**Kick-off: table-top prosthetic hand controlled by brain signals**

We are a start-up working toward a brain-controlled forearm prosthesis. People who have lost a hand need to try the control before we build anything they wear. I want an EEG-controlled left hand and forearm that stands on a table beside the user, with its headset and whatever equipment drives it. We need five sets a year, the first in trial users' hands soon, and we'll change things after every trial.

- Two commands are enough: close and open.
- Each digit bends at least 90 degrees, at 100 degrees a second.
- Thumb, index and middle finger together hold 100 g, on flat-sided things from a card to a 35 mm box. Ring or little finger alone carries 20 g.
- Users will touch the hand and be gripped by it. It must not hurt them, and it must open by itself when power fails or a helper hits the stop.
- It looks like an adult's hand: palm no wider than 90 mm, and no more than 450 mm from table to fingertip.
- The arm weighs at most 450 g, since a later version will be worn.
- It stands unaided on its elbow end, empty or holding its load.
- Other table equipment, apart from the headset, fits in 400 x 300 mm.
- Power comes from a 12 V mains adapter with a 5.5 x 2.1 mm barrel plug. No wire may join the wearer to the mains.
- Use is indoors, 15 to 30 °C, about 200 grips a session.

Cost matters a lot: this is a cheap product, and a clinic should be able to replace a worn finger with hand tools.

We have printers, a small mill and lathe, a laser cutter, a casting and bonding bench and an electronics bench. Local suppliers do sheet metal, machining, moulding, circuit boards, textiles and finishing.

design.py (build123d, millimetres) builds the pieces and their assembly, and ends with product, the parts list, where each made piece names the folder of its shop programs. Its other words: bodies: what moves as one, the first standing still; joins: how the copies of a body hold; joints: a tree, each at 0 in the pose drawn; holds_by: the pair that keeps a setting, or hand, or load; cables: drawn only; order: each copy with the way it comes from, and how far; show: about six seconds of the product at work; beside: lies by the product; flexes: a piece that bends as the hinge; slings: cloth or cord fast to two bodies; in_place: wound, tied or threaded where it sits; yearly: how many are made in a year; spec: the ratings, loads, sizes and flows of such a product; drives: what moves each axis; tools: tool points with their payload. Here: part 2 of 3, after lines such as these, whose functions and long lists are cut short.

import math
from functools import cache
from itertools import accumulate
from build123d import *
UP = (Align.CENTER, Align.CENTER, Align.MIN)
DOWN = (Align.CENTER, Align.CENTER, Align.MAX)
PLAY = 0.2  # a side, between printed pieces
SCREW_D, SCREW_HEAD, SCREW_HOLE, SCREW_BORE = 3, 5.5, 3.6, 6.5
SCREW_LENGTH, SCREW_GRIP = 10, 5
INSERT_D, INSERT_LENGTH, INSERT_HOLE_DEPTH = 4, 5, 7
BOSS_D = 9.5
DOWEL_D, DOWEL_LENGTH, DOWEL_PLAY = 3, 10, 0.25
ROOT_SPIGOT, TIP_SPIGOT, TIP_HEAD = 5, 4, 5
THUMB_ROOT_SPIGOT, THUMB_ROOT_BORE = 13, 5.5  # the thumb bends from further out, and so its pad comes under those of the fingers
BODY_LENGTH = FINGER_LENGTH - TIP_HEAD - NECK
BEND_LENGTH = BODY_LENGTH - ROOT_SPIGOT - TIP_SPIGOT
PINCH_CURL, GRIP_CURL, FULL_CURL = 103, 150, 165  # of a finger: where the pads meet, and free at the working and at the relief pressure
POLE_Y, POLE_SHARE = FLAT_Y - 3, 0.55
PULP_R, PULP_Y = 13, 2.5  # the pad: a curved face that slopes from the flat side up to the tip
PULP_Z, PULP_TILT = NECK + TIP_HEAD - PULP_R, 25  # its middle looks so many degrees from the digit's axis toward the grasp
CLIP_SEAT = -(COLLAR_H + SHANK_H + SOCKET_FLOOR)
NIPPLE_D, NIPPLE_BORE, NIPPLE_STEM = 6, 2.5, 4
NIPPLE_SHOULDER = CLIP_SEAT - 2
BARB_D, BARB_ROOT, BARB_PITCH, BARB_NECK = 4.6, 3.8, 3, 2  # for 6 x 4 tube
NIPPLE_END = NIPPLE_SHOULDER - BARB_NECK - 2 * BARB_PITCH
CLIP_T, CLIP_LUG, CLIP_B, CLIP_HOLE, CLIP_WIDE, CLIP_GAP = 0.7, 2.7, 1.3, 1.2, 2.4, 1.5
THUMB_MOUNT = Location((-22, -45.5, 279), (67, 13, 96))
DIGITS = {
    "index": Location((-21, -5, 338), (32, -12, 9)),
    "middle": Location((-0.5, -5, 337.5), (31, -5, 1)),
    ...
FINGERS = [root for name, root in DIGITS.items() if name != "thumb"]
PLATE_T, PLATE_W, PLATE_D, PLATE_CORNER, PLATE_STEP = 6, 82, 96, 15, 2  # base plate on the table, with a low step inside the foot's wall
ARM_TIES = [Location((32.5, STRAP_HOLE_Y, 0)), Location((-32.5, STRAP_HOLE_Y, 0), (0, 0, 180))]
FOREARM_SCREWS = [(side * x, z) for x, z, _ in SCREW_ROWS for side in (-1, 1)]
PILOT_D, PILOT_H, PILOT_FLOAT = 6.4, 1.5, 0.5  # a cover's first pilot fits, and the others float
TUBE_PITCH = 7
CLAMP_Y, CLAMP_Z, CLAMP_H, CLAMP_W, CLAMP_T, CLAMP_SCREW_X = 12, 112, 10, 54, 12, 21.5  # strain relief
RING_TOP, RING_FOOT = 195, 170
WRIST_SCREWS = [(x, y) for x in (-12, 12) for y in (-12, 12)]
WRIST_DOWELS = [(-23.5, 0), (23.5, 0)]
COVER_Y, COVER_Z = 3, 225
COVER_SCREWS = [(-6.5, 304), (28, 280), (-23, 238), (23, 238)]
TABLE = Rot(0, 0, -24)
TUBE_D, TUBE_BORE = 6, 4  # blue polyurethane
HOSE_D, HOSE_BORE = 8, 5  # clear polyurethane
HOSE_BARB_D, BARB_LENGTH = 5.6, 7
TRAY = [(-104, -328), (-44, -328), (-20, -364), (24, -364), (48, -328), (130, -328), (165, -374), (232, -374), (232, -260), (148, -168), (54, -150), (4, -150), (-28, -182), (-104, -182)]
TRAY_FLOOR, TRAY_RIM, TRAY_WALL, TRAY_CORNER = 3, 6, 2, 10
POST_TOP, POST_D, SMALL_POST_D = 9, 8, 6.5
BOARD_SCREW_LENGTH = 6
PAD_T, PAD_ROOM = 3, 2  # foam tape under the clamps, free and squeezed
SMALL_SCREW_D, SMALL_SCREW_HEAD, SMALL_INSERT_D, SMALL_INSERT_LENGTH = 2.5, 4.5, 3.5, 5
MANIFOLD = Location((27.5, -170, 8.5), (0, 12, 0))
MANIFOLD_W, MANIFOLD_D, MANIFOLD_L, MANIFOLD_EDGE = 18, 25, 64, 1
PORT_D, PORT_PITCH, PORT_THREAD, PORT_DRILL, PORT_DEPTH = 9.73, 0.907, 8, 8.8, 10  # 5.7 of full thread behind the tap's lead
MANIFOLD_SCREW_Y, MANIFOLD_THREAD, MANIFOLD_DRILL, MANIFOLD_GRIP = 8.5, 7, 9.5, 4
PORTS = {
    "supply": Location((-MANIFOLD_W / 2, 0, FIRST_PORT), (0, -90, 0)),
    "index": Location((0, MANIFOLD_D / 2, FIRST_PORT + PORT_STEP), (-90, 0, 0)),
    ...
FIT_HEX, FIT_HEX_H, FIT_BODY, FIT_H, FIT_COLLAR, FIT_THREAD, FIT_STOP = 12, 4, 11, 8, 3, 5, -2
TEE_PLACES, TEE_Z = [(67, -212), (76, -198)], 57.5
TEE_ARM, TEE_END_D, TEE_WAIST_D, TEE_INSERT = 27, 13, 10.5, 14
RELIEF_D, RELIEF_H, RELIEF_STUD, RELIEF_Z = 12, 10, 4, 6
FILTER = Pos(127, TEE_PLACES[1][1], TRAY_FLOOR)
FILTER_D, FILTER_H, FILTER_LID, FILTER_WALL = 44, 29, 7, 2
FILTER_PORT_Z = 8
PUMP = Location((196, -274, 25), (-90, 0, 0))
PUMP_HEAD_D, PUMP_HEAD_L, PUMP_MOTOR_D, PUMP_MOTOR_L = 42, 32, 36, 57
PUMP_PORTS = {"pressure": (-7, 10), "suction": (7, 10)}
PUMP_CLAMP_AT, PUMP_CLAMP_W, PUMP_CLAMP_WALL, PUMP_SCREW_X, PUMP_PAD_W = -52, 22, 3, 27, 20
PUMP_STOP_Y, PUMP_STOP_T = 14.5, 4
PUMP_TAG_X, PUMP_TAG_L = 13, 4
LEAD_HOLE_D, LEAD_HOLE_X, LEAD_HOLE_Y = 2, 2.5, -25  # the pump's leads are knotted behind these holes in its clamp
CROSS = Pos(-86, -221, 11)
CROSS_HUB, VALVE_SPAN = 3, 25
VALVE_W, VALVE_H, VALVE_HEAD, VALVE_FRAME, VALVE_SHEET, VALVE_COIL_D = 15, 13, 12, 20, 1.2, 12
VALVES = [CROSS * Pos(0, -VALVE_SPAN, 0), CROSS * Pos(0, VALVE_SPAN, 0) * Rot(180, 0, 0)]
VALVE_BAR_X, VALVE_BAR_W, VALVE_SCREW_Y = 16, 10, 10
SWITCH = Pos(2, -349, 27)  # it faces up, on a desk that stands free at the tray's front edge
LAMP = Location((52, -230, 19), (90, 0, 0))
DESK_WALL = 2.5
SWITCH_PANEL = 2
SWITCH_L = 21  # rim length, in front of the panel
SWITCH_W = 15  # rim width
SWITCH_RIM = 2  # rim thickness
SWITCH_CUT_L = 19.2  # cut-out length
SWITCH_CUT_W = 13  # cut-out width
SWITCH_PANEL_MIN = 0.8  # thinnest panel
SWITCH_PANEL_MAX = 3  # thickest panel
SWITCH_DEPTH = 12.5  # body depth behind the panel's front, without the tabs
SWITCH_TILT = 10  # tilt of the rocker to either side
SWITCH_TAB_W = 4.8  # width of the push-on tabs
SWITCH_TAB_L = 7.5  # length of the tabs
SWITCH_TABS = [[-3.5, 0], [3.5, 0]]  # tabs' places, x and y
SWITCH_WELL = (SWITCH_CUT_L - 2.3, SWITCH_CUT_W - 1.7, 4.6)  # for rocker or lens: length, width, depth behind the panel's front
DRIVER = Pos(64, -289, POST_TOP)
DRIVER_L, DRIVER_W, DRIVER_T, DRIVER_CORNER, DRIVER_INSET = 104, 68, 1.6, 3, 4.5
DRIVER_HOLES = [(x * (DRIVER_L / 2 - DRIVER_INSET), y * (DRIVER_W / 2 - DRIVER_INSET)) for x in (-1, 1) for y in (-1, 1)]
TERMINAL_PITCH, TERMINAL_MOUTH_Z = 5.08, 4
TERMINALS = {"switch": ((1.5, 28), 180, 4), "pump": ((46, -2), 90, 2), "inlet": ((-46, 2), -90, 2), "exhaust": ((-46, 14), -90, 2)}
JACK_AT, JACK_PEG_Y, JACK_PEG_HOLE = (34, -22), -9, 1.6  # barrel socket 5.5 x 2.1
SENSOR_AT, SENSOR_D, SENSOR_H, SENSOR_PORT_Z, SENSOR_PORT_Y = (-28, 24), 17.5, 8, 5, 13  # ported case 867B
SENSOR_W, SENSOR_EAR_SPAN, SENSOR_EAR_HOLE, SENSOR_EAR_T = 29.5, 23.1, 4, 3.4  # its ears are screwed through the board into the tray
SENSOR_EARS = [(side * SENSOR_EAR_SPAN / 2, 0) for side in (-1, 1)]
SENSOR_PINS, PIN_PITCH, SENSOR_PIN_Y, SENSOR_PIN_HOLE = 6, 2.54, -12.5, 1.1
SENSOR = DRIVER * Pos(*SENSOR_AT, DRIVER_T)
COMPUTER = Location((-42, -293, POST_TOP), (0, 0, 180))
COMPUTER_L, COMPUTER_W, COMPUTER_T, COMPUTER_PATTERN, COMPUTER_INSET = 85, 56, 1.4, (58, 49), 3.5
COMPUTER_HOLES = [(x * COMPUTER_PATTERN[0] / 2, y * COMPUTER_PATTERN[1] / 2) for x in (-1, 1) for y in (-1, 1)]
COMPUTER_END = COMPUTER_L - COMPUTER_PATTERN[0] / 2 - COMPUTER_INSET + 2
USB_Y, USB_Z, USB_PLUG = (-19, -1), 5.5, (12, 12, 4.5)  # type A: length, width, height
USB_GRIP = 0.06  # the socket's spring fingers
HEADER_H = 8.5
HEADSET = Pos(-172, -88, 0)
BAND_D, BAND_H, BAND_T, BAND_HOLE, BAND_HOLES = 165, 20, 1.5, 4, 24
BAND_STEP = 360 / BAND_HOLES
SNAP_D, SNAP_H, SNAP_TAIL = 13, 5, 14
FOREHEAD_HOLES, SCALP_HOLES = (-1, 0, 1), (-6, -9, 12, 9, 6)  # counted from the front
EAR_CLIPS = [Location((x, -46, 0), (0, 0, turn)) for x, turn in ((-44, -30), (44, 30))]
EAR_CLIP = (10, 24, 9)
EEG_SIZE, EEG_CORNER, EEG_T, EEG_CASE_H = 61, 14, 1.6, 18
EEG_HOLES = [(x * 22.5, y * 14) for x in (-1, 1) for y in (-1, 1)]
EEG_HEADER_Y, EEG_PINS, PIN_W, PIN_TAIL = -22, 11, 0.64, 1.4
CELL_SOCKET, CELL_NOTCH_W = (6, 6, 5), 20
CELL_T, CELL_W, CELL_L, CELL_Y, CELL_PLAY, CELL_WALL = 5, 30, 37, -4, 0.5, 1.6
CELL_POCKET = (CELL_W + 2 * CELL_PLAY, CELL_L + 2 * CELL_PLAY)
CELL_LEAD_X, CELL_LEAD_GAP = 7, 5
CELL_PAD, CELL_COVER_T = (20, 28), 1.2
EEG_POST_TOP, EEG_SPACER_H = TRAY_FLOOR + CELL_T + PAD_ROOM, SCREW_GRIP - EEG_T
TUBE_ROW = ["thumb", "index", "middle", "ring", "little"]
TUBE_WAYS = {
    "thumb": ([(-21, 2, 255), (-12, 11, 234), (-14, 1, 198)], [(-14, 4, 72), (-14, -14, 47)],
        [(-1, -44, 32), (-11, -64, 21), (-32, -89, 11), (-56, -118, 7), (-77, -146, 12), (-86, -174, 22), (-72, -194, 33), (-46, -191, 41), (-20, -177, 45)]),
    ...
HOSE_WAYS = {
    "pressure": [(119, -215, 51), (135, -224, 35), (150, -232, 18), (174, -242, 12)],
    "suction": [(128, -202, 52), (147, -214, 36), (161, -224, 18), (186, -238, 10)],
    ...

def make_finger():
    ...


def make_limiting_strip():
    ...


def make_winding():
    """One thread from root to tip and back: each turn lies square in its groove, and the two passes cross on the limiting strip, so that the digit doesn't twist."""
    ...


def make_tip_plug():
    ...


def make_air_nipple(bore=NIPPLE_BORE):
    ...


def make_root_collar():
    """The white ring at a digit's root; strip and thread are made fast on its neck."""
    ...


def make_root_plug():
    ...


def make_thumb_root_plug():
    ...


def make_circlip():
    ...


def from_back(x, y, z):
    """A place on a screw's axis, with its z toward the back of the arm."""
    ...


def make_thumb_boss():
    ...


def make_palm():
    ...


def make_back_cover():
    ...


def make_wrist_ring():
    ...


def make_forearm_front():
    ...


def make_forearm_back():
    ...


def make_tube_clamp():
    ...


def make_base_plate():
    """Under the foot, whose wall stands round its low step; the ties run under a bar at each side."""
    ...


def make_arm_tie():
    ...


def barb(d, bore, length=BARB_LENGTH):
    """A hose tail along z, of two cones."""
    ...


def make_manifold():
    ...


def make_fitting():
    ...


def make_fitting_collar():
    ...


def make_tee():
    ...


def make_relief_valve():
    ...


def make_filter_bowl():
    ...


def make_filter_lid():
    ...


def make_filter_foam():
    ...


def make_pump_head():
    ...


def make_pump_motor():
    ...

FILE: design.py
def make_pump_clamp():
    """Over the motor, in the pump's own frame, where -y is up."""
    with BuildPart() as clamp:
        with BuildSketch():
            Circle(PUMP_MOTOR_D / 2 + PAD_ROOM + PUMP_CLAMP_WALL)
            Rectangle(2 * PUMP_SCREW_X + BOSS_D, 2 * SCREW_GRIP)
            with Locations((0, LEAD_HOLE_Y + 1)):
                RectangleRounded(4 * LEAD_HOLE_X + 1, 8, 2)
            with Locations((-LEAD_HOLE_X, LEAD_HOLE_Y), (LEAD_HOLE_X, LEAD_HOLE_Y)):
                Circle(LEAD_HOLE_D / 2, mode=Mode.SUBTRACT)
            Circle(PUMP_MOTOR_D / 2 + PAD_ROOM, mode=Mode.SUBTRACT)
            split(bisect_by=Plane.XZ)
        extrude(amount=PUMP_CLAMP_W / 2, both=True)
        with Locations(from_back(-PUMP_SCREW_X, 0, 0), from_back(PUMP_SCREW_X, 0, 0)):
            Cylinder(SCREW_HOLE / 2, 4 * SCREW_GRIP, mode=Mode.SUBTRACT)
    return clamp.part


def make_pump_pad():
    inner = PUMP_MOTOR_D / 2 + PAD_ROOM - PAD_T
    with BuildPart() as pad:
        with BuildSketch(Plane.XZ.rotated((0, 0, -150))):
            with Locations((inner + PAD_T / 2, 0)):
                Rectangle(PAD_T, PUMP_PAD_W)
        revolve(axis=Axis.Z, revolution_arc=120)
    return pad.part


def make_valve_pad():
    with BuildPart() as pad:
        Box(VALVE_BAR_W, VALVE_W, PAD_T, align=DOWN)
    return pad.part


def make_valve_head():
    with BuildPart() as head:
        Box(VALVE_HEAD, VALVE_W, VALVE_H)
        fillet(head.edges().filter_by(Axis.X), 2)
        with Locations(from_back(0, VALVE_W / 2, 0)):
            add(barb(BARB_D, TUBE_BORE))
            Cylinder(NIPPLE_BORE / 2, 2 * BARB_LENGTH + 4, mode=Mode.SUBTRACT)
        with Locations(Location((-2, 0, 0), (0, 90, 0))):
            Cylinder(NIPPLE_BORE / 2, VALVE_HEAD, align=UP, mode=Mode.SUBTRACT)
    return head.part


def make_valve_frame():
    with BuildPart() as frame:
        with Locations(((VALVE_HEAD + VALVE_FRAME) / 2, 0, 0)):
            Box(VALVE_FRAME, VALVE_W, VALVE_H)
            Box(VALVE_FRAME - 2 * VALVE_SHEET, VALVE_W - 2 * VALVE_SHEET, VALVE_H, mode=Mode.SUBTRACT)
        with Locations(Location((VALVE_HEAD / 2 + VALVE_FRAME, 0, 0), (0, 90, 0))):
            add(barb(HOSE_BARB_D, HOSE_BORE))
            Cylinder(NIPPLE_BORE / 2, 3 * VALVE_FRAME, mode=Mode.SUBTRACT)
    return frame.part


def make_valve_coil():
    with BuildPart() as coil:
        with Locations(Location(((VALVE_HEAD + VALVE_FRAME) / 2, 0, 0), (0, 90, 0))):
            Cylinder(VALVE_COIL_D / 2, VALVE_FRAME - 2 * VALVE_SHEET)
            Cylinder(NIPPLE_BORE / 2, VALVE_FRAME, mode=Mode.SUBTRACT)
    return coil.part


def make_valve_clamp():
    with BuildPart() as bar:
        with BuildSketch():
            RectangleRounded(VALVE_BAR_W, 2 * VALVE_SPAN + VALVE_W + 2, 2)
            with Locations((0, -VALVE_SCREW_Y), (0, VALVE_SCREW_Y)):
                Circle(SCREW_HOLE / 2, mode=Mode.SUBTRACT)
        extrude(amount=SCREW_GRIP)
    return bar.part


def make_cross():
    with BuildPart() as cross:
        Box(2 * CROSS_HUB, 2 * CROSS_HUB, 2 * CROSS_HUB)
        with PolarLocations(CROSS_HUB, 4), Locations(Rot(0, 90, 0)):
            add(barb(BARB_D, TUBE_BORE))
        with Locations(Rot(0, 90, 0), Rot(90, 0, 0)):
            Cylinder(NIPPLE_BORE / 2, 4 * BARB_LENGTH, mode=Mode.SUBTRACT)
    return cross.part


def make_switch_housing():
    with BuildPart() as housing:
        with Locations((0, 0, SWITCH_RIM / 2)):
            Box(SWITCH_L, SWITCH_W, SWITCH_RIM)
        fillet(housing.edges().filter_by(Axis.Z), 1)
        chamfer(housing.faces().sort_by(Axis.Z)[-1].edges(), 0.5)
        with Locations((0, 0, -SWITCH_DEPTH / 2)):
            Box(SWITCH_CUT_L - 0.3, SWITCH_CUT_W - 0.3, SWITCH_DEPTH)
        with BuildSketch(Plane.XZ):  # snap wedges at both ends; their slopes take every panel thickness
            end = SWITCH_CUT_L / 2
            Polygon((end - 0.2, -SWITCH_PANEL_MIN), (end + 0.1, -SWITCH_PANEL_MIN), (end + 0.6, -SWITCH_PANEL_MAX), (end - 0.2, -SWITCH_DEPTH * 0.65), align=None)
            mirror(about=Plane.YZ)
        extrude(amount=SWITCH_CUT_W * 0.22, both=True)
        with Locations((0, 0, -SWITCH_WELL[2])):
            Box(*SWITCH_WELL[:2], SWITCH_L, align=UP, mode=Mode.SUBTRACT)
        with Locations(Location((0, 0, SWITCH_RIM / 2), (90, 0, 0))):
            Cylinder(0.65, SWITCH_CUT_W - 0.8, mode=Mode.SUBTRACT)  # the rocker's pivots snap in here
        with Locations(*[(x, y, -SWITCH_DEPTH - SWITCH_TAB_L / 2) for x, y in SWITCH_TABS]):
            Box(0.8, SWITCH_TAB_W, SWITCH_TAB_L)
        with Locations(*[Location((x, y, -SWITCH_DEPTH - SWITCH_TAB_L * 0.6), (0, 90, 0)) for x, y in SWITCH_TABS]):
            Cylinder(SWITCH_TAB_W / 7, 2, mode=Mode.SUBTRACT)
    return housing.part


def make_switch_rocker():
    r, slope = SWITCH_CUT_L / 2 - 1.3, math.tan(math.radians(SWITCH_TILT))
    top = SWITCH_RIM / 2 + 0.3  # height of the V's bottom above the pivot
    with BuildPart() as level:
        with BuildSketch(Plane.XZ):
            Circle(r)
            Polygon((0, top), (r, top + r * slope), (r, -2), (-r, -2), (-r, top + r * slope), align=None, mode=Mode.INTERSECT)
        extrude(amount=SWITCH_CUT_W / 2 - 1, both=True)
        with Locations(Location((0, 0, 0), (90, 0, 0))):
            Cylinder(0.6, SWITCH_CUT_W - 0.9)
        with BuildSketch(Plane(Location((0.55 * r, 0, top + 0.55 * r * slope), (0, -SWITCH_TILT, 0)))):
            Rectangle(r * 0.4, 0.6)  # I: on
        extrude(amount=-0.2, mode=Mode.SUBTRACT)
        with BuildSketch(Plane(Location((-0.55 * r, 0, top + 0.55 * r * slope), (0, SWITCH_TILT, 0)))):
            Circle(r * 0.2)  # O: off
            Circle(r * 0.2 - 0.5, mode=Mode.SUBTRACT)
        extrude(amount=-0.2, mode=Mode.SUBTRACT)
    with BuildPart() as rocker:
        with Locations(Location((0, 0, SWITCH_RIM / 2), (0, -SWITCH_TILT, 0))):
            add(level.part)
    return rocker.part


def make_lamp_lens():
    long, wide, deep = SWITCH_WELL
    with BuildPart() as lens:
        with Locations((0, 0, -deep)):
            Box(long, wide, deep + SWITCH_RIM + 1, align=UP)
        chamfer(lens.faces().sort_by(Axis.Z)[-1].edges(), 0.8)
    return lens.part


def make_driver_board():
    with BuildPart() as board:
        with BuildSketch():
            RectangleRounded(DRIVER_L, DRIVER_W, DRIVER_CORNER)
            with Locations(*DRIVER_HOLES):
                Circle(3.2 / 2, mode=Mode.SUBTRACT)
            with Locations((SENSOR_AT[0], SENSOR_AT[1] + SENSOR_PIN_Y)), GridLocations(PIN_PITCH, 1, SENSOR_PINS, 1):
                Circle(SENSOR_PIN_HOLE / 2, mode=Mode.SUBTRACT)
            with Locations(SENSOR_AT), Locations(*SENSOR_EARS):
                Circle(SENSOR_EAR_HOLE / 2, mode=Mode.SUBTRACT)
            with Locations((JACK_AT[0], JACK_AT[1] + JACK_PEG_Y)):
                Circle(JACK_PEG_HOLE / 2, mode=Mode.SUBTRACT)
        extrude(amount=DRIVER_T)
    return board.part


def make_pressure_sensor():
    with BuildPart() as sensor:
        Cylinder(SENSOR_D / 2, SENSOR_H, align=UP)
        chamfer(sensor.faces().sort_by(Axis.Z)[-1].edges(), 1)
        with BuildSketch():  # mounting ears
            SlotOverall(SENSOR_W, SENSOR_W - SENSOR_EAR_SPAN)
            with Locations(*SENSOR_EARS):
                Circle(SENSOR_EAR_HOLE / 2, mode=Mode.SUBTRACT)
        extrude(amount=SENSOR_EAR_T)
        with Locations(from_back(0, SENSOR_PORT_Y, SENSOR_PORT_Z)):
            Cylinder(2.8, SENSOR_PORT_Y / 2, align=DOWN)
            add(barb(BARB_D, TUBE_BORE))
            Cylinder(1, 2 * BARB_LENGTH, mode=Mode.SUBTRACT)
        with Locations((0, SENSOR_PIN_Y, 2.5)), GridLocations(PIN_PITCH, 1, SENSOR_PINS, 1):
            Box(0.8, 8, 0.4, align=(Align.CENTER, Align.MIN, Align.MAX))
            Box(0.8, 0.4, 5.5, align=DOWN)
    return sensor.part


def make_computer():
    middle = COMPUTER_END - 2 - COMPUTER_L / 2
    with BuildPart() as board:
        with BuildSketch():
            with Locations((middle, 0)):
                RectangleRounded(COMPUTER_L, COMPUTER_W, 3)
            with Locations(*COMPUTER_HOLES):
                Circle(2.7 / 2, mode=Mode.SUBTRACT)
        extrude(amount=COMPUTER_T)
    return board.part


def make_computer_chips():
    with BuildPart() as chips:
        with Locations((0, 0, COMPUTER_T)):
            with Locations((0, COMPUTER_PATTERN[1] / 2)):  # 40-pin header
                Box(20 * PIN_PITCH, 2 * PIN_PITCH, HEADER_H, align=UP)
            Box(4, COMPUTER_PATTERN[1], 0.5, align=UP)
            with Locations((-3, 4)):  # processor
                Box(15, 15, 2.4, align=UP)
            with Locations((10, 4)):  # memory
                Box(12, 15, 1, align=UP)
    return chips.part


def make_computer_sockets():
    with BuildPart() as sockets:
        with Locations((COMPUTER_END, 0, COMPUTER_T)):
            with Locations(*[(0, y) for y in USB_Y]):
                Box(17, 14.5, 16, align=(Align.MAX, Align.CENTER, Align.MIN))
            with Locations((0, 18)):  # network
                Box(21, 16, 13.5, align=(Align.MAX, Align.CENTER, Align.MIN))
                with Locations((0, 0, 2)):
                    Box(14, 12, 9, align=(Align.MAX, Align.CENTER, Align.MIN), mode=Mode.SUBTRACT)
            with Locations((-10, 0)):
                Box(4, -2 * USB_Y[0], 0.5, align=UP)
        with Locations(*[(COMPUTER_END, y, USB_Z + 8 * k) for y in USB_Y for k in range(2)]):
            Box(*USB_PLUG[:2], USB_PLUG[2] - USB_GRIP, align=(Align.MAX, Align.CENTER, Align.CENTER), mode=Mode.SUBTRACT)
    return sockets.part


def make_receiver():
    with BuildPart() as receiver:
        Box(24, 16, 7, align=(Align.MIN, Align.CENTER, Align.CENTER))
        fillet(receiver.edges().filter_by(Axis.X), 2)
        Box(*USB_PLUG, align=(Align.MAX, Align.CENTER, Align.CENTER))
    return receiver.part


def standing(place):
    """Upright at that place."""
    return Pos(place.position)


def tray_inserts():
    """The mouths of the tray's M3 inserts: under the driver board and its sensor, the two clamps and the relief valve."""
    return {
        "driver": [DRIVER * Pos(*hole) for hole in DRIVER_HOLES],
        "sensor": [DRIVER * Pos(*SENSOR_AT) * Pos(*ear) for ear in SENSOR_EARS],
        "pump": [standing(PUMP * Pos(x, 0, PUMP_CLAMP_AT)) for x in (-PUMP_SCREW_X, PUMP_SCREW_X)],
        "valves": [CROSS * Pos(VALVE_BAR_X, y, VALVE_H / 2 + PAD_ROOM) for y in (-VALVE_SCREW_Y, VALVE_SCREW_Y)],
        "relief": [Pos(*TEE_PLACES[0], RELIEF_Z)],
    }


def make_tray():
    mouths = [mouth for group in tray_inserts().values() for mouth in group]
    small = [COMPUTER * Pos(*hole) for hole in COMPUTER_HOLES]
    with BuildPart() as tray:
        with BuildSketch() as plan:
            Polygon(*TRAY, align=None)
            fillet(plan.vertices(), TRAY_CORNER)
        extrude(amount=TRAY_RIM)
        with BuildSketch(Plane.XY.offset(TRAY_FLOOR)):
            add(plan.sketch)
            offset(amount=-TRAY_WALL)
        extrude(amount=TRAY_RIM, mode=Mode.SUBTRACT)
        with Locations(*mouths):
            Cylinder(POST_D / 2, 30, align=DOWN)
        with Locations(*small):
            Cylinder(SMALL_POST_D / 2, 30, align=DOWN)
        with Locations(MANIFOLD * Pos(0, 0, 2)):  # leaning seat for the manifold
            Box(MANIFOLD_W + 5, MANIFOLD_D + 5, 30, align=DOWN)
        with Locations(MANIFOLD):
            Box(MANIFOLD_W + 2 * PLAY, MANIFOLD_D + 2 * PLAY, 10, align=UP, mode=Mode.SUBTRACT)
            with Locations((-MANIFOLD_W / 2, 0, 0)):  # gap for the lowest fitting
                Box(10, FIT_HEX + 4, 10, align=UP, mode=Mode.SUBTRACT)
            with Locations((0, -MANIFOLD_SCREW_Y, -MANIFOLD_GRIP), (0, MANIFOLD_SCREW_Y, -MANIFOLD_GRIP)):
                Cylinder(SCREW_HOLE / 2, 30, mode=Mode.SUBTRACT)
                Cylinder(SCREW_BORE / 2, 30, align=DOWN, mode=Mode.SUBTRACT)
        with Locations(standing(PUMP * Pos(0, 0, PUMP_CLAMP_AT))):  # cradle for the pump's motor
            Box(2 * PUMP_SCREW_X + BOSS_D, PUMP_CLAMP_W, 30, align=DOWN)
        with Locations(PUMP * Pos(0, -PLAY, PUMP_CLAMP_AT)):
            Cylinder(PUMP_MOTOR_D / 2 + PLAY, 2 * PUMP_CLAMP_W, mode=Mode.SUBTRACT)
        with Locations(*[PUMP * Pos(0, PUMP_STOP_Y, z) for z in (PLAY + PUMP_STOP_T / 2, -PUMP_HEAD_L - PUMP_MOTOR_L - PLAY - PUMP_STOP_T / 2)]):  # a stop at each end of it
            Box(PUMP_MOTOR_D / 2, 30, PUMP_STOP_T, align=(Align.CENTER, Align.MIN, Align.CENTER))
        with Locations(*[standing(valve * Pos(VALVE_BAR_X, 0, 0)) * Pos(0, 0, -VALVE_H / 2) for valve in VALVES]):  # beds for the valves
            with Locations((0, 0, 2)):
                Box(VALVE_FRAME - 4, VALVE_W + 4, 30, align=DOWN)
            Box(VALVE_FRAME, VALVE_W + 2 * PLAY, 10, align=UP, mode=Mode.SUBTRACT)
        with Locations(FILTER):  # ring round the filter's foot
            Cylinder(FILTER_D / 2 + TRAY_WALL, 2, align=UP)
            Cylinder(FILTER_D / 2 + PLAY, 2, align=UP, mode=Mode.SUBTRACT)
        with Locations(LAMP):  # panel for the lamp, with a cheek at each side
            with Locations((0, SWITCH_W / 2 + 2, 0)):
                Box(SWITCH_L + 7, 40, 9, align=(Align.CENTER, Align.MAX, Align.MAX))
            with Locations((0, 0, -SWITCH_PANEL)):
                Box(SWITCH_L + 2, 2 * (LAMP.position.Z - TRAY_FLOOR), 9, align=DOWN, mode=Mode.SUBTRACT)
        with BuildSketch(Plane(SWITCH)):  # desk for the stop switch, open at the back for its leads
            RectangleRounded(SWITCH_L + 2 + 2 * DESK_WALL, SWITCH_W + 2 + 2 * DESK_WALL, DESK_WALL)
        extrude(amount=-SWITCH.position.Z)
        with Locations(SWITCH * Pos(0, DESK_WALL, -SWITCH_PANEL)):
            Box(SWITCH_L + 2, SWITCH_W + 2 + 2 * DESK_WALL, SWITCH.position.Z - SWITCH_PANEL - TRAY_FLOOR, align=DOWN, mode=Mode.SUBTRACT)
        with Locations(LAMP, SWITCH):
            Box(SWITCH_CUT_L + PLAY, SWITCH_CUT_W, 10, mode=Mode.SUBTRACT)
        with Locations(*mouths):
            Cylinder(INSERT_D / 2, INSERT_HOLE_DEPTH, align=DOWN, mode=Mode.SUBTRACT)
        with Locations(*small):
            Cylinder(SMALL_INSERT_D / 2, INSERT_HOLE_DEPTH, align=DOWN, mode=Mode.SUBTRACT)
        split(bisect_by=Plane.XY, keep=Keep.TOP)
    return tray.part


def octagon(size):
    with BuildSketch() as plan:
        Rectangle(size, size)
        chamfer(plan.vertices(), EEG_CORNER * size / EEG_SIZE)
    return plan.sketch


def make_eeg_case():
    with BuildPart() as case:
        extrude(octagon(EEG_SIZE + 2 + 2 * TRAY_WALL), amount=EEG_CASE_H)
        extrude(Pos(0, 0, TRAY_FLOOR) * octagon(EEG_SIZE + 2), amount=EEG_CASE_H, mode=Mode.SUBTRACT)
        with BuildSketch(Plane.XY.offset(TRAY_FLOOR)):  # the cell's pocket, with a gap for its leads
            with Locations((0, CELL_Y)):
                RectangleRounded(*(size + 2 * CELL_WALL for size in CELL_POCKET), CELL_WALL)
                Rectangle(*CELL_POCKET, mode=Mode.SUBTRACT)
                with Locations((CELL_LEAD_X, CELL_L / 2)):
                    Rectangle(CELL_LEAD_GAP, 4 * CELL_WALL, mode=Mode.SUBTRACT)
        extrude(amount=EEG_POST_TOP - TRAY_FLOOR)
        with Locations((0, EEG_SIZE / 2, TRAY_FLOOR)):  # the cell's plug is drawn out here for charging
            Box(CELL_NOTCH_W, 4 * TRAY_WALL, EEG_CASE_H, align=UP, mode=Mode.SUBTRACT)
        with Locations(*EEG_HOLES):
            Cylinder(POST_D / 2, EEG_POST_TOP, align=UP)
            with Locations((0, 0, EEG_POST_TOP)):
                Cylinder(INSERT_D / 2, INSERT_HOLE_DEPTH, align=DOWN, mode=Mode.SUBTRACT)
    return case.part


def make_cell_cover():
    """It lies on the pocket and the posts, and its four spacers carry the board."""
    x, y = EEG_HOLES[-1]
    with BuildPart() as cover:
        with BuildSketch():
            with Locations((0, CELL_Y)):
                RectangleRounded(*(size + 2 * CELL_WALL for size in CELL_POCKET), CELL_WALL)
            RectangleRounded(2 * x + POST_D, 2 * y + POST_D, POST_D / 2)
        extrude(amount=CELL_COVER_T)
        with Locations(*EEG_HOLES):
            Cylinder(POST_D / 2, EEG_SPACER_H, align=UP)
            Cylinder(SCREW_HOLE / 2, EEG_SPACER_H, align=UP, mode=Mode.SUBTRACT)
    return cover.part


def make_cell_pad():
    with BuildPart() as pad:
        Box(*CELL_PAD, PAD_T, align=DOWN)
    return pad.part


def make_eeg_board():
    with BuildPart() as board:
        extrude(octagon(EEG_SIZE), amount=EEG_T)
        with Locations(*EEG_HOLES):
            Cylinder(3.2 / 2, 4 * EEG_T, mode=Mode.SUBTRACT)
        with Locations((0, EEG_HEADER_Y, EEG_T)):  # electrode header
            Box(EEG_PINS * PIN_PITCH, 2 * PIN_PITCH, HEADER_H, align=UP)
        with Locations((0, EEG_HEADER_Y, 0)), GridLocations(PIN_PITCH, PIN_PITCH, EEG_PINS, 2):  # its solder tails
            Box(PIN_W, PIN_W, PIN_TAIL, align=DOWN)
        with Locations((0, -6, EEG_T), (0, 10, EEG_T)):  # converter and controller
            Box(11, 11, 1.4, align=UP)
        with Locations((0, EEG_SIZE / 2, 0)):
            Box(*CELL_SOCKET, align=(Align.CENTER, Align.MAX, Align.MAX))
    return board.part


def make_cell():
    with BuildPart() as cell:
        Box(CELL_W, CELL_L, CELL_T, align=UP)
        fillet(cell.edges().filter_by(Axis.Y), 1.5)
    return cell.part


def band_hole(number):
    """On the strap's outside, with z outward and y up."""
    return Rot(0, 0, number * BAND_STEP) * Pos(0, -BAND_D / 2, BAND_H / 2) * Rot(90, 0, 0)


def make_headband():
    with BuildPart() as band:
        Cylinder(BAND_D / 2, BAND_H, align=UP)
        Cylinder(BAND_D / 2 - BAND_T, BAND_H, align=UP, mode=Mode.SUBTRACT)
        with Locations(*[band_hole(k) for k in range(BAND_HOLES)]):
            Cylinder(BAND_HOLE / 2, 4 * BAND_T, mode=Mode.SUBTRACT)
    return band.part


def make_electrode(prongs=0):
    with BuildPart() as electrode:
        Cylinder(SNAP_D / 2, SNAP_H, align=UP)
        fillet(electrode.faces().sort_by(Axis.Z)[-1].edges(), 2)
        with Locations(from_back(0, 0, SNAP_H / 2)):
            Cylinder(1.6, SNAP_TAIL, align=UP)
        Cylinder(BAND_HOLE / 2, BAND_T + 0.2, align=DOWN)
        with Locations((0, 0, -BAND_T - 0.2)):  # silver chloride face
            Cylinder(5, 1.2, align=DOWN)
            if prongs:
                with PolarLocations(3.5, prongs):
                    Cylinder(0.7, 5, align=DOWN)
    return electrode.part


def make_comb_electrode():
    return make_electrode(prongs=6)


def make_ear_clip():
    wide, long, high = EAR_CLIP
    with BuildPart() as clip:
        with BuildSketch(Plane.YZ):
            Polygon((-long / 2, 0), (long / 2, 0), (long / 2, high), (-long / 2, high - 4), align=None)
            Polygon((2, 3), (long / 2, 2), (long / 2, high - 2), (2, high - 4), align=None, mode=Mode.SUBTRACT)
            Polygon((-long / 2, 2.3), (-2, 2), (-2, high - 4.5), (-long / 2, 2.7), align=None, mode=Mode.SUBTRACT)
        extrude(amount=wide / 2, both=True)
        with Locations(Location((0, 0, high / 2 - 0.5), (0, 90, 0))):
            Cylinder(2.2, wide + 1)
    return clip.part


def make_screw(d=SCREW_D, length=SCREW_LENGTH, head=SCREW_HEAD):
    with BuildPart() as screw:
        Cylinder(head / 2, d, align=UP)
        chamfer(screw.faces().sort_by(Axis.Z)[-1].edges(), 0.25)
        Cylinder(d / 2, length, align=DOWN)
        chamfer(screw.faces().sort_by(Axis.Z)[0].edges(), 0.3)
        with BuildSketch(Plane.XY.offset(d)):
            RegularPolygon((d - 0.5) / 2, 6, major_radius=False)
        extrude(amount=-0.55 * d, mode=Mode.SUBTRACT)
    return screw.part


def make_insert(d=SCREW_D, outer=INSERT_D, length=INSERT_LENGTH):
    with BuildPart() as insert:
        Cylinder(outer / 2, length, align=DOWN)
        Cylinder(d / 2, length, align=DOWN, mode=Mode.SUBTRACT)
    return insert.part


def make_dowel():
    with BuildPart() as dowel:
        Cylinder(DOWEL_D / 2, DOWEL_LENGTH, align=UP)
        chamfer(dowel.edges().filter_by(GeomType.CIRCLE), 0.3)
    return dowel.part


def point(place, x=0, y=0, z=0):
    return (place * Pos(x, y, z)).position


def run(place, start, end):
    """A straight length of tube along the z of that place."""
    return point(place, z=start), point(place, z=end)


def into_port(name):
    return run(TABLE * MANIFOLD * PORTS[name], FIT_H + FIT_COLLAR + 1, FIT_STOP)


def finger_route(name):
    """Straight runs, and between each two the points that the tube sweeps through."""
    hand, arch, table = TUBE_WAYS[name]
    clamp = Pos((TUBE_ROW.index(name) - 2) * TUBE_PITCH, CLAMP_Y, CLAMP_Z)
    return [run(DIGITS[name], NIPPLE_SHOULDER, NIPPLE_END), [Vector(p) for p in hand], run(clamp, CLAMP_H, -CLAMP_H),
            [Vector(p) for p in arch] + [point(TABLE, *p) for p in table], into_port(name)]


def hose_route(name):
    front, rear = (TABLE * Pos(x, y, TEE_Z) for x, y in TEE_PLACES)
    to_x, off_tee, onto_tail, off_tail = Rot(0, 90, 0), (TEE_ARM - TEE_INSERT, TEE_ARM), (BARB_LENGTH, 0), (CROSS_HUB, CROSS_HUB + BARB_LENGTH)
    inlet, exhaust = (TABLE * valve * Pos(VALVE_HEAD / 2 + VALVE_FRAME, 0, 0) * to_x for valve in VALVES)
    start, end = {
        "pressure": (run(front * to_x, *off_tee), run(TABLE * PUMP * Pos(*PUMP_PORTS["pressure"]), *onto_tail)),
        "suction": (run(rear * to_x, *off_tee), run(TABLE * PUMP * Pos(*PUMP_PORTS["suction"]), *onto_tail)),
        "filter": (run(rear * Rot(180, 0, 0), *off_tee), run(TABLE * FILTER * Location((-FILTER_D / 2, 0, FILTER_PORT_Z), (0, -90, 0)), *onto_tail)),
        "inlet": (run(front, *off_tee), run(inlet, *onto_tail)),
        "exhaust": (run(rear, *off_tee), run(exhaust, *onto_tail)),
        "supply": (run(TABLE * CROSS * Rot(0, -90, 0), *off_tail), into_port("supply")),
        "sensor": (run(TABLE * CROSS * to_x, *off_tail), run(TABLE * SENSOR * from_back(0, SENSOR_PORT_Y, SENSOR_PORT_Z), *onto_tail)),
    }[name]
    return [start, [point(TABLE, *p) for p in HOSE_WAYS[name]], end]


def laid_tube(route, outer, bore):
    with BuildPart() as tube:
        with BuildLine() as way:
            for start, end in route[::2]:
                Line(start, end)
            for before, through, after in zip(route[::2], route[1::2], route[2::2]):
                points = [before[1], *through, after[0]]
                lengths = [0, *accumulate((b - a).length for a, b in zip(points, points[1:]))]
                add(Edge.make_spline(points, [(b - a).normalized() for a, b in (before, after)], parameters=lengths, scale=False))
        with BuildSketch(Plane(route[0][0], z_dir=route[0][1] - route[0][0])):
            Circle(outer / 2)
            Circle(bore / 2, mode=Mode.SUBTRACT)
        sweep(path=way.wire())
    return tube.part


def make_finger_tube(name="index"):
    return laid_tube(finger_route(name), TUBE_D, TUBE_BORE)


def make_air_line(name="supply"):
    return laid_tube(hose_route(name), TUBE_D, TUBE_BORE)


def make_hose(name="pressure"):
    return laid_tube(hose_route(name), HOSE_D, HOSE_BORE)


def make_straight_tube(length=20, outer=HOSE_D, bore=HOSE_BORE):
    with BuildPart() as tube:
        Cylinder(outer / 2, length, align=UP)
        Cylinder(bore / 2, length, align=UP, mode=Mode.SUBTRACT)
    return tube.part


# Where the screws and inserts sit; z of each place points to the side that it comes from
FLIP = Rot(180, 0, 0)
ON_TRAY = {group: [TABLE * mouth for mouth in mouths] for group, mouths in tray_inserts().items()}
INSERTS = {
    "forearm": [from_back(x, -PILOT_H, z) for x, z in FOREARM_SCREWS],
    "clamp": [from_back(x, CLAMP_Y, CLAMP_Z) * FLIP for x in (-CLAMP_SCREW_X, CLAMP_SCREW_X)],
    "cover": [from_back(x, COVER_Y - PILOT_H, z) for x, z in COVER_SCREWS],
    "wrist": [Pos(x, y, RING_TOP) * FLIP for x, y in WRIST_SCREWS],
    "tray": [mouth for mouths in ON_TRAY.values() for mouth in mouths],
    "case": [TABLE * HEADSET * Pos(x, y, EEG_POST_TOP) for x, y in EEG_HOLES],
}
SCREWS = {group: [mouth * Pos(0, 0, SCREW_GRIP) for mouth in INSERTS[group]] for group in ("forearm", "clamp", "cover", "wrist", "case")}
TRAY_SCREWS = {
    **{group: [mouth * Pos(0, 0, SCREW_GRIP) for mouth in ON_TRAY[group]] for group in ("pump", "valves")},
    "sensor": [TABLE * SENSOR * Pos(*ear, SENSOR_EAR_T) for ear in SENSOR_EARS],
    "manifold": [TABLE * MANIFOLD * Pos(0, y, -MANIFOLD_GRIP) * FLIP for y in (-MANIFOLD_SCREW_Y, MANIFOLD_SCREW_Y)],
}
BOARD_SCREWS = [mouth * Pos(0, 0, DRIVER_T) for mouth in ON_TRAY["driver"]]
SMALL_INSERTS = [TABLE * COMPUTER * Pos(*hole) for hole in COMPUTER_HOLES]
FITTINGS = [TABLE * MANIFOLD * port for port in PORTS.values()]
TEES = [TABLE * Pos(x, y, TEE_Z) for x, y in TEE_PLACES]
RELIEF_VALVE = ON_TRAY["relief"][0] * Rot(0, 0, 180)
INLET_VALVE, EXHAUST_VALVE = (TABLE * valve for valve in VALVES)
RISER_LENGTH = TEE_Z - TEE_ARM + TEE_INSERT - RELIEF_Z - RELIEF_H
LINK_LENGTH = VALVE_SPAN - VALVE_W / 2 - CROSS_HUB
ROCKER_PIVOT = TABLE * SWITCH * Pos(0, 0, SWITCH_RIM / 2)
ROCKER = ROCKER_PIVOT * Rot(0, 2 * SWITCH_TILT, 0) * Pos(0, 0, -SWITCH_RIM / 2)
VALVE_CLAMP = TABLE * CROSS * Pos(VALVE_BAR_X, 0, VALVE_H / 2 + PAD_ROOM)
RECEIVER = TABLE * COMPUTER * Pos(COMPUTER_END, USB_Y[1], USB_Z)
CELL_COVER = TABLE * HEADSET * Pos(0, 0, EEG_POST_TOP)
EEG_BOARD = CELL_COVER * Pos(0, 0, EEG_SPACER_H)
CELL = TABLE * HEADSET * Pos(0, CELL_Y, TRAY_FLOOR)
ELECTRODES = [TABLE * HEADSET * band_hole(k) for k in FOREHEAD_HOLES + SCALP_HOLES]
CIRCLIPS = [root * Pos(0, 0, CLIP_SEAT - CLIP_T) for root in {**DIGITS, "thumb": THUMB_MOUNT}.values()]  # their lugs lie toward the pliers
TIPS = [root * Pos(0, 0, BODY_LENGTH) for root in DIGITS.values()]

if __name__ == "__main__":
    finger, strip, winding, tip_plug, root_plug = make_finger(), make_limiting_strip(), make_winding(), make_tip_plug(), make_root_plug()

    root_collar, nipple, circlip, fitting, collar, tee = make_root_collar(), make_air_nipple(), make_circlip(), make_fitting(), make_fitting_collar(), make_tee()
    valve_head, valve_frame, valve_coil, valve_pad = make_valve_head(), make_valve_frame(), make_valve_coil(), make_valve_pad()
    link, housing = make_straight_tube(LINK_LENGTH, TUBE_D, TUBE_BORE), make_switch_housing()
    electrode, comb, ear_clip, dowel, arm_tie = make_electrode(), make_comb_electrode(), make_ear_clip(), make_dowel(), make_arm_tie()
    screw, board_screw, insert = make_screw(), make_screw(length=BOARD_SCREW_LENGTH), make_insert()
    small_screw, small_insert = make_screw(SMALL_SCREW_D, BOARD_SCREW_LENGTH, SMALL_SCREW_HEAD), make_insert(SMALL_SCREW_D, SMALL_INSERT_D, SMALL_INSERT_LENGTH)
    assembly = Compound(children=[
        Location() * make_forearm_front(),  # Forearm front-1
        Location() * make_forearm_back(),  # Forearm back-1
        Pos(0, 0, PLATE_T) * make_base_plate(),  # Base plate-1
        *[place * arm_tie for place in ARM_TIES],  # Arm tie
        Pos(0, CLAMP_Y, CLAMP_Z) * make_tube_clamp(),  # Tube clamp-1
        Location() * make_wrist_ring(),  # Wrist ring-1
        *[Pos(x, y, RING_TOP - DOWEL_LENGTH / 2) * dowel for x, y in WRIST_DOWELS],  # Dowel
        Location() * make_palm(),  # Palm-1
        Location() * make_back_cover(),  # Back cover-1
        THUMB_MOUNT * make_thumb_boss(),  # Thumb boss-1
        *[root * finger for root in DIGITS.values()],  # Finger
        *[root * strip for root in DIGITS.values()],  # Limiting strip
        *[root * winding for root in DIGITS.values()],  # Thread winding
        *[tip * tip_plug for tip in TIPS],  # Fingertip plug
        *[root * root_plug for root in FINGERS],  # Root plug
        DIGITS["thumb"] * make_thumb_root_plug(),  # Thumb root plug-1
        *[root * root_collar for root in DIGITS.values()],  # Root collar
        *[root * nipple for root in DIGITS.values()],  # Air nipple
        *[seat * circlip for seat in CIRCLIPS],  # Circlip
        Location() * make_finger_tube("index"),  # Index tube-1
        Location() * make_finger_tube("middle"),  # Middle tube-1
        Location() * make_finger_tube("ring"),  # Ring tube-1
        Location() * make_finger_tube("little"),  # Little tube-1
        Location() * make_finger_tube("thumb"),  # Thumb tube-1
        TABLE * make_tray(),  # Tray-1
        TABLE * MANIFOLD * make_manifold(),  # Manifold-1
        *[port * fitting for port in FITTINGS],  # Push-in fitting
        *[port * collar for port in FITTINGS],  # Fitting collar
        TABLE * PUMP * make_pump_head(),  # Pump head-1
        TABLE * PUMP * make_pump_motor(),  # Pump motor-1
        TABLE * PUMP * Pos(0, 0, PUMP_CLAMP_AT) * make_pump_clamp(),  # Pump clamp-1
        TABLE * PUMP * Pos(0, 0, PUMP_CLAMP_AT) * make_pump_pad(),  # Pump pad-1
        INLET_VALVE * valve_head,  # Inlet valve head-1
        INLET_VALVE * valve_frame,  # Inlet valve frame-1
        INLET_VALVE * valve_coil,  # Inlet valve coil-1
        EXHAUST_VALVE * valve_head,  # Exhaust valve head-1
        EXHAUST_VALVE * valve_frame,  # Exhaust valve frame-1
        EXHAUST_VALVE * valve_coil,  # Exhaust valve coil-1
        VALVE_CLAMP * make_valve_clamp(),  # Valve clamp-1
        *[VALVE_CLAMP * Pos(0, y) * valve_pad for y in (-VALVE_SPAN, VALVE_SPAN)],  # Valve pad
        TABLE * CROSS * make_cross(),  # Cross-1
        *[TABLE * CROSS * Rot(turn, 0, 0) * Pos(0, 0, CROSS_HUB) * link for turn in (90, -90)],  # Link tube
        Location() * make_air_line("supply"),  # Supply tube-1
        Location() * make_air_line("sensor"),  # Sensor tube-1
        *[place * tee for place in TEES],  # Tee
        RELIEF_VALVE * make_relief_valve(),  # Relief valve-1
        RELIEF_VALVE * Pos(0, 0, RELIEF_H) * make_straight_tube(RISER_LENGTH),  # Riser hose-1
        Location() * make_hose("filter"),  # Filter hose-1
        Location() * make_hose("pressure"),  # Pressure hose-1
        Location() * make_hose("suction"),  # Suction hose-1
        Location() * make_hose("inlet"),  # Inlet hose-1
        Location() * make_hose("exhaust"),  # Exhaust hose-1
        TABLE * FILTER * make_filter_bowl(),  # Filter bowl-1
        TABLE * FILTER * make_filter_foam(),  # Filter foam-1
        TABLE * FILTER * make_filter_lid(),  # Filter lid-1
        TABLE * LAMP * housing,  # Pilot lamp-1
        TABLE * LAMP * make_lamp_lens(),  # Pilot lamp lens-1
        TABLE * SWITCH * housing,  # Stop switch-1
        ROCKER * make_switch_rocker(),  # Stop switch rocker-1
        TABLE * DRIVER * make_driver_board(),  # Driver board-1
        TABLE * SENSOR * make_pressure_sensor(),  # Pressure sensor-1
        TABLE * COMPUTER * make_computer(),  # Computer-1
        TABLE * COMPUTER * make_computer_chips(),  # Computer chips-1
        TABLE * COMPUTER * make_computer_sockets(),  # Computer sockets-1
        RECEIVER * make_receiver(),  # Radio receiver-1
        TABLE * HEADSET * make_eeg_case(),  # EEG case-1
        EEG_BOARD * make_eeg_board(),  # EEG board-1
        CELL * make_cell(),  # EEG cell-1
        CELL_COVER * make_cell_cover(),  # Cell cover-1
        CELL_COVER * Pos(0, CELL_Y) * make_cell_pad(),  # Cell pad-1
        TABLE * HEADSET * make_headband(),  # Headband-1
        ELECTRODES[0] * electrode,  # White electrode-1
        ELECTRODES[1] * electrode,  # Black electrode-1
        ELECTRODES[2] * electrode,  # Red electrode-1
        *[hole * comb for hole in ELECTRODES[3:]],  # Comb electrode
        *[TABLE * HEADSET * place * ear_clip for place in EAR_CLIPS],  # Ear clip
        *[mouth * insert for mouths in INSERTS.values() for mouth in mouths],  # Insert
        *[head * screw for heads in SCREWS.values() for head in heads],  # Screw
        *[head * screw for heads in TRAY_SCREWS.values() for head in heads],  # Tray screw, nylon patch
        *[head * board_screw for head in BOARD_SCREWS],  # Board screw
        *[mouth * small_insert for mouth in SMALL_INSERTS],  # Small insert
        *[mouth * Pos(0, 0, COMPUTER_T) * small_screw for mouth in SMALL_INSERTS],  # Small screw
    ])


def listed(vector):
    return [round(value, 3) for value in vector]


def heading(place, x=0, y=0, z=1):
    return listed(point(place, x, y, z) - place.position)


def bend_length(name):
    return BEND_LENGTH - (THUMB_ROOT_SPIGOT - ROOT_SPIGOT if name == "thumb" else 0)


def curl(name, of_finger):
    """One pressure bends all digits to one radius, so each turns by its own free length."""
    return round(of_finger * bend_length(name) / BEND_LENGTH)


def curl_pole(name):
    """The point before the flat face about which the end of a digit's arc turns, nearly."""
    return point(DIGITS[name], 0, POLE_Y, BODY_LENGTH - TIP_SPIGOT - POLE_SHARE * bend_length(name))


def closed(of_finger):
    """The empty hand at the pressure that curls a free finger so far."""
    return {name: curl(name, min(of_finger, PINCH_CURL) if name in PINCH_LOADS else of_finger) for name in DIGITS}


def copies(piece, count):
    return [f"{piece}-{k + 1}" for k in range(count)]


def fasteners(piece, places, group):
    """The copies of one group among the screws or inserts."""
    groups = [name for name, members in places.items() for _ in members]
    return [f"{piece}-{k + 1}" for k, name in enumerate(groups) if name == group]


def put(names, place=Location(), travel=20):
    """A step of assembly: those copies come in along the z of that place."""
    return {"put": names if isinstance(names, list) else [names], "from": heading(place), "travel": travel}


def put_inserts(group):
    return put(fasteners("Insert", INSERTS, group), INSERTS[group][0], 8)


def put_screws(group):
    piece, places = ("Screw", SCREWS) if group in SCREWS else ("Tray screw, nylon patch", TRAY_SCREWS)
    return put(fasteners(piece, places, group), places[group][0], 12)


def threaded(*names):
    return [{"put": [name], "in_place": "threaded"} for name in names]


def made(material, finish, folder, **more):
    return {"folder": folder, "material": material, "finish": finish, **more}


def bought(name, material, finish, grams, **more):
    return {"bought": name, "material": material, "finish": finish, "grams": grams, **more}


def wire(d, finish, start, through, end):
    """A lead from one place to another, leaving along the z of the first and arriving against that of the second, through points on the table."""
    points = [start.position, *[point(TABLE, *p) for p in through], end.position]
    ways = [heading(start), *[listed((c - a).normalized()) for a, c in zip(points, points[2:])], heading(end, z=-1)]
    return {"d": d, "finish": finish, "through": [["arm", listed(p), way] for p, way in zip(points, ways)]}


def terminal(name, pole):
    """The mouth of one pole of a screw terminal, with z along the wire."""
    (x, y), turn, poles = TERMINALS[name]
    return TABLE * DRIVER * Location((x, y, DRIVER_T + TERMINAL_MOUTH_Z), (0, 0, turn)) * Pos((pole - (poles - 1) / 2) * TERMINAL_PITCH, -2) * Rot(90, 0, 0)


def on_table(place):
    return (TABLE.inverse() * place).position


def coil_lead(valve, name, pole):
    start = TABLE * standing(valve * Pos(VALVE_HEAD / 2 + VALVE_FRAME - 3, 0, 0)) * Pos(0, 1.5 - 3 * pole, VALVE_COIL_D / 2 - 0.3)
    end = terminal(name, pole)
    a, b = on_table(start), on_table(end)
    return wire(1.2, "#2f6b62 rubber", start, [(a.X + 8, a.Y - 3, a.Z + 6), *COIL_LEAD_WAYS[name][pole], (b.X - 12, b.Y, b.Z + 3)], end)


def pump_lead(pole):
    """From its tag back over the motor, through the clamp's lug, and in a loop to the terminal."""
    side, tag = 2 * pole - 1, -PUMP_HEAD_L - PUMP_MOTOR_L - PUMP_TAG_L
    turn = [(side * 10, -8, tag - 8), (side * 5, LEAD_HOLE_Y + 4, tag - 2)]
    lug = [(side * LEAD_HOLE_X, LEAD_HOLE_Y, PUMP_CLAMP_AT + share * PUMP_CLAMP_W) for share in (-1, -0.5, 0.5, 0.7)]
    way = [tuple(point(PUMP, *p)) for p in turn + lug] + PUMP_LEAD_WAYS[pole]
    return wire(1.3, "#2f6b62 rubber", TABLE * PUMP * Pos(side * PUMP_TAG_X, 0, tag) * FLIP, way, terminal("pump", pole))


def switch_lead(pole):
    """From the edge of its tab out of the desk's back, and over the floor between computer and driver board."""
    tab = Pos(*SWITCH_TABS[1 - pole], -SWITCH_DEPTH - 0.6 * SWITCH_TAB_L) * from_back(0, SWITCH_TAB_W / 2, 0)
    return wire(1.6, "red rubber", TABLE * SWITCH * tab, SWITCH_LEAD_WAYS[pole], terminal("switch", pole))


def lamp_lead(k, finish):
    """From its tab back over the lamp's panel."""
    tab = Pos(*SWITCH_TABS[k], -SWITCH_DEPTH - SWITCH_TAB_L) * FLIP
    return wire(1.3, finish, TABLE * LAMP * tab, LAMP_LEAD_WAYS[k], terminal("switch", 3 - k))


def cell_lead(x, finish):
    """Past the socket and out through the case's notch, where a finger reaches the plug."""
    loop = [tuple(point(HEADSET, *p, TRAY_FLOOR + CELL_T / 2)) for p in ((CELL_LEAD_X + x, EEG_SIZE / 2 + 3), (CELL_LEAD_X / 2, EEG_SIZE / 2 + 8 + x))]
    return wire(1, finish, CELL * from_back(CELL_LEAD_X + x, CELL_L / 2, CELL_T / 2), loop, EEG_BOARD * from_back(-x, EEG_SIZE / 2, -3))


def electrode_lead(number, start, finish):
    end = EEG_BOARD * Pos((number - 5) * PIN_PITCH, EEG_HEADER_Y, EEG_T + HEADER_H)
    a, b = on_table(start * Pos(0, 0, 8)), on_table(end)
    return wire(1.2, finish, start, [(0.7 * a.X + 0.3 * b.X, 0.7 * a.Y + 0.3 * b.Y, BAND_H + 20), (0.2 * a.X + 0.8 * b.X, 0.2 * a.Y + 0.8 * b.Y, b.Z + 9 + 1.5 * abs(number - 5))], end)


PUMP_LEAD_WAYS = ([(193, -301, 58), (183, -297, 84), (157, -295, 87), (134, -293, 79), (123, -293, 62), (126, -293, 28)],
                  [(198, -296, 55), (177, -288, 76), (147, -288, 75), (136, -288, 57), (131, -288, 27)])
COIL_LEAD_WAYS = {"inlet": ([(-26, -257, 21)], [(-28, -260, 20)]), "exhaust": ([(-32, -210, 18), (-7, -234, 16)], [(-34, -213, 17), (-10, -236, 16)])}
SWITCH_LEAD_WAYS = ([(4, -326, 6), (1, -290, 4.5), (2, -256, 4.5), (18, -244, 4.5), (46, -241, 4.5), (66, -240, 8), (73, -248, 13)],
                    [(0, -326, 6), (-1.5, -290, 4.5), (0, -255, 4.5), (17, -241.5, 4.5), (44, -238.5, 4.5), (61, -240, 9), (68, -248, 14)])
LAMP_LEAD_WAYS = ([(48, -202, 27), (48, -213, 35), (53, -233, 34), (58, -245, 23)], [(56, -202, 26), (55, -213, 33), (58, -233, 33), (63, -245, 23)])
NUMBERS = {name: k + 1 for k, name in enumerate(DIGITS)}
ROOT_PLUGS = [*copies("Root plug", len(FINGERS)), "Thumb root plug-1"]
PULP = Location((0, PULP_Y, PULP_Z), (PULP_TILT, 0, 0)) * Pos(0, 0, PULP_R)  # the middle of a pad
PINCH_LOADS, HOOK_LOAD = {"thumb": 0.05, "index": 0.025, "middle": 0.025}, 0.02  # 0.1 kg in the pinch, and what ring or little finger carries alone; estimates
PUMP_UNIT = "diaphragm air pump 12 V 1.2 A, 12 l/min, 2.5 bar, with suction port and suppressed motor of size 555"
VALVE_UNITS = {valve: f"miniature solenoid valve 2/2, normally {rest}, 12 V 0.2 A, 3 bar" for valve, rest in (("Inlet", "closed"), ("Exhaust", "open"))}
VALVE_PARTS = {"head": ("PA6", "white plastic", 3), "frame": ("steel", "zinc steel", 7), "coil": ("copper", "yellow plastic", 9)}
FITTING_UNIT = "compact push-in fitting G1/8 with captive seal, 6 mm tube, straight, 10 bar"
FILTER_UNIT = "air intake filter 44 mm, clear bowl, foam element"
SWITCH_UNIT = "rocker switch 21 x 15, cut-out 19.2 x 13, 1-pole, 10 A, 12 V"
LAMP_UNIT = "snap-in indicator lamp 21 x 15, cut-out 19.2 x 13, red LED, 12 V 10 mA"
COMPUTER_UNIT = "single-board computer 85 x 56, 5 V 3 A"
TUBE = {"bought": "polyurethane air tube 6 x 4, 10 bar, cut to length", "material": "TPU", "finish": "#1660d8 plastic", "tube": TUBE_D}
HOSE = {"bought": "polyurethane air tube 8 x 5, 10 bar, cut to length", "material": "TPU", "finish": "clear", "tube": HOSE_D}
RELIEF_THREAD = [{"male": True, "d": SCREW_D, "pitch": 0.5, "from": [0, 0, 0], "to": [0, 0, -RELIEF_STUD]}]
FINGER_TUBES = [f"{name.title()} tube-1" for name in DIGITS]
ELECTRODE_NAMES = ["White electrode-1", "Black electrode-1", "Red electrode-1", *copies("Comb electrode", len(SCALP_HOLES))]
BACKWARD, FORWARD = from_back(0, 0, 0), from_back(0, 0, 0) * FLIP
LEAD_STARTS = [hole * from_back(0, SNAP_TAIL, SNAP_H / 2) for hole in ELECTRODES] + [TABLE * HEADSET * place * Pos(0, 8, EAR_CLIP[2] - 0.7) for place in EAR_CLIPS]
LEAD_PINS = [4, 5, 6, 0, 1, 8, 9, 10, 3, 7]

product = {
    "name": "EEG-controlled soft prosthetic hand",
    "yearly": 5,
    "pieces": {
        "Forearm front": made("PLA", "#26262a plastic", "forearm_front"),
        "Forearm back": made("PLA", "#26262a plastic", "forearm_back"),
        "Base plate": made("PLA", "#26262a plastic", "base_plate"),
        "Arm tie": bought("cable tie 4.8 x 1.3, cut to length", "pa66", "black plastic", 0.6),
        "Tube clamp": made("PLA", "#26262a plastic", "tube_clamp"),
        "Wrist ring": made("PLA", "#e2e4ee plastic", "wrist_ring"),
        "Palm": made("PLA", "#ece9e2 plastic", "palm"),
        "Back cover": made("PLA", "#ece9e2 plastic", "back_cover"),
        "Thumb boss": made("PLA", "#e2e4ee plastic", "thumb_boss"),
        "Finger": made("silicone", "#e0d9cf plastic", "finger", flexible=True),  # platinum-cure, 20 Shore A; plugs and collar 30 Shore A
        "Limiting strip": bought("silicone-coated woven glass tape 12 x 0.5, cut to length", "silicone-coated glass cloth", "#e0d9cf plastic", 0.6),
        "Fingertip plug": made("silicone", "#d6d2c8 plastic", "fingertip_plug"),
        "Root plug": made("silicone", "#ecebec plastic", "root_plug"),
        "Thumb root plug": made("silicone", "#ecebec plastic", "thumb_root_plug"),
        "Root collar": made("silicone", "#ecebec plastic", "root_collar"),
        "Air nipple": made("brass C360", "brass", "air_nipple"),
        "Thread winding": bought("flat braided aramid thread 1.2 x 0.2, 2.6 m", "aramid cord", "#9e928a plastic", 0.6),
        "Circlip": bought("shaft circlip DIN 471 6 x 0.7, groove 5.7 x 0.8", "spring steel", "blackened steel", 0.14, flexible=True),
        **{name[:-2]: TUBE for name in FINGER_TUBES},
        **{name: TUBE for name in ("Link tube", "Supply tube", "Sensor tube")},
        **{f"{name} hose": HOSE for name in ("Pressure", "Suction", "Inlet", "Exhaust", "Riser", "Filter")},
        "Manifold": made("aluminium 6061-T6", "#0a8fe6 anodised aluminium", "manifold"),
        "Push-in fitting": bought(FITTING_UNIT, "brass", "nickel", 7, threads=[{"male": True, "d": PORT_D, "pitch": PORT_PITCH, "from": [0, 0, 0], "to": [0, 0, -FIT_THREAD]}]),
        "Fitting collar": bought(FITTING_UNIT, "acetal (POM)", "#203c9c plastic", 0.3),
        "Tee": bought("push-in tee, 8 mm tube, 10 bar", "PBT-GF30", "black plastic", 11),
        "Cross": bought("barbed cross for 4 mm bore, 6 bar", "PA6", "white plastic", 0.5),
        "Relief valve": bought("miniature relief valve, adjustable, set to open at 1.8 bar, with hose tail and M3 foot stud", "brass", "nickel", 8, threads=RELIEF_THREAD),
        "Filter bowl": bought(FILTER_UNIT, "PC", "clear", 12),
        "Filter foam": bought(FILTER_UNIT, "foam", "grey plastic", 0.5),
        "Filter lid": bought(FILTER_UNIT, "PC", "#5a6cb0 plastic", 5),
        "Pump head": bought(PUMP_UNIT, "PA6", "white plastic", 50),
        "Pump motor": bought(PUMP_UNIT, "steel", "zinc steel", 210),
        **{f"{valve} valve {part}": bought(unit, *kind) for valve, unit in VALVE_UNITS.items() for part, kind in VALVE_PARTS.items()},
        "Tray": made("PETG", "#c6c3cc plastic", "tray"),
        "Pump clamp": made("PETG", "#c6c3cc plastic", "pump_clamp"),
        "Valve clamp": made("PETG", "#c6c3cc plastic", "valve_clamp"),
        "Pump pad": bought("self-adhesive foam tape 20 x 3, cut to length", "foam", "black plastic", 0.4),
        "Valve pad": bought("self-adhesive foam tape 10 x 3, cut to length", "foam", "black plastic", 0.1),
        "Pilot lamp": bought(LAMP_UNIT, "pa66", "black plastic", 2.8),
        "Pilot lamp lens": bought(LAMP_UNIT, "PC", "red plastic", 1.2),
        "Stop switch": bought(SWITCH_UNIT, "pa66", "black plastic", 3.2),
        "Stop switch rocker": bought(SWITCH_UNIT, "PC", "red plastic", 1.1),
        "Driver board": made("FR4", "green", "driver_board"),
        "Pressure sensor": bought("pressure sensor MPX4250GP, 0 to 250 kPa gauge, 5 V", "PPS-GF40", "black plastic", 4),
        "Computer": bought(COMPUTER_UNIT, "FR4", "#1d7a3c plastic", 20),
        "Computer chips": bought(COMPUTER_UNIT, "PA6", "black plastic", 7),
        "Computer sockets": bought(COMPUTER_UNIT, "steel", "nickel", 19),
        "Radio receiver": bought("USB radio receiver 2.4 GHz, 5 V", "ABS", "#203c9c plastic", 5),
        "EEG case": made("PLA", "#ece9e2 plastic", "eeg_case"),
        "Cell cover": made("PLA", "#ece9e2 plastic", "cell_cover"),
        "Cell pad": bought("self-adhesive foam tape 20 x 3, cut to length", "foam", "black plastic", 0.2),
        "EEG board": bought("EEG acquisition board, 8 channels, 24 bit, 250 Hz, with radio, 3.7 V", "FR4", "#203c9c plastic", 16),
        "EEG cell": bought("lithium pouch cell 503035, 3.7 V, 0.5 Ah, with protection board and thermistor", "cell in aluminium foil", "aluminium", 10),
        "Headband": bought("EEG headband, hook-and-loop strap 20 mm", "webbing", "black plastic", 12),
        **{f"{colour} electrode": bought("flat snap electrode, silver chloride, with lead", "ABS", f"{colour.lower()} plastic", 1.2) for colour in ("White", "Black", "Red")},
        "Comb electrode": bought("comb snap electrode, silver chloride, with lead", "ABS", "black plastic", 1.3),
        "Ear clip": bought("ear clip electrode, silver chloride, with lead", "ABS", "black plastic", 2),
        "Dowel": {"bought": "ISO2338 3x10"},
        "Insert": {"bought": "INSERT M3x5"},
        "Screw": {"bought": "ISO4762 M3x10"},
        "Tray screw, nylon patch": {"bought": "ISO4762 M3x10"},
        "Board screw": {"bought": "ISO4762 M3x6"},
        "Small insert": {"bought": "INSERT M2.5x5"},
        "Small screw": {"bought": "ISO4762 M2.5x6"},
    },
    "bodies": {
        "arm": [],  # with the air unit, to which only the tubes tie it, and the headset, which is apart
        **{f"{name} root": [f"Finger-{k}", ROOT_PLUGS[k - 1], f"Limiting strip-{k}", f"Thread winding-{k}"] for name, k in NUMBERS.items()},
        **{f"{name} tip": [f"Fingertip plug-{k}"] for name, k in NUMBERS.items()},
        "rocker": ["Stop switch rocker-1"],
    },
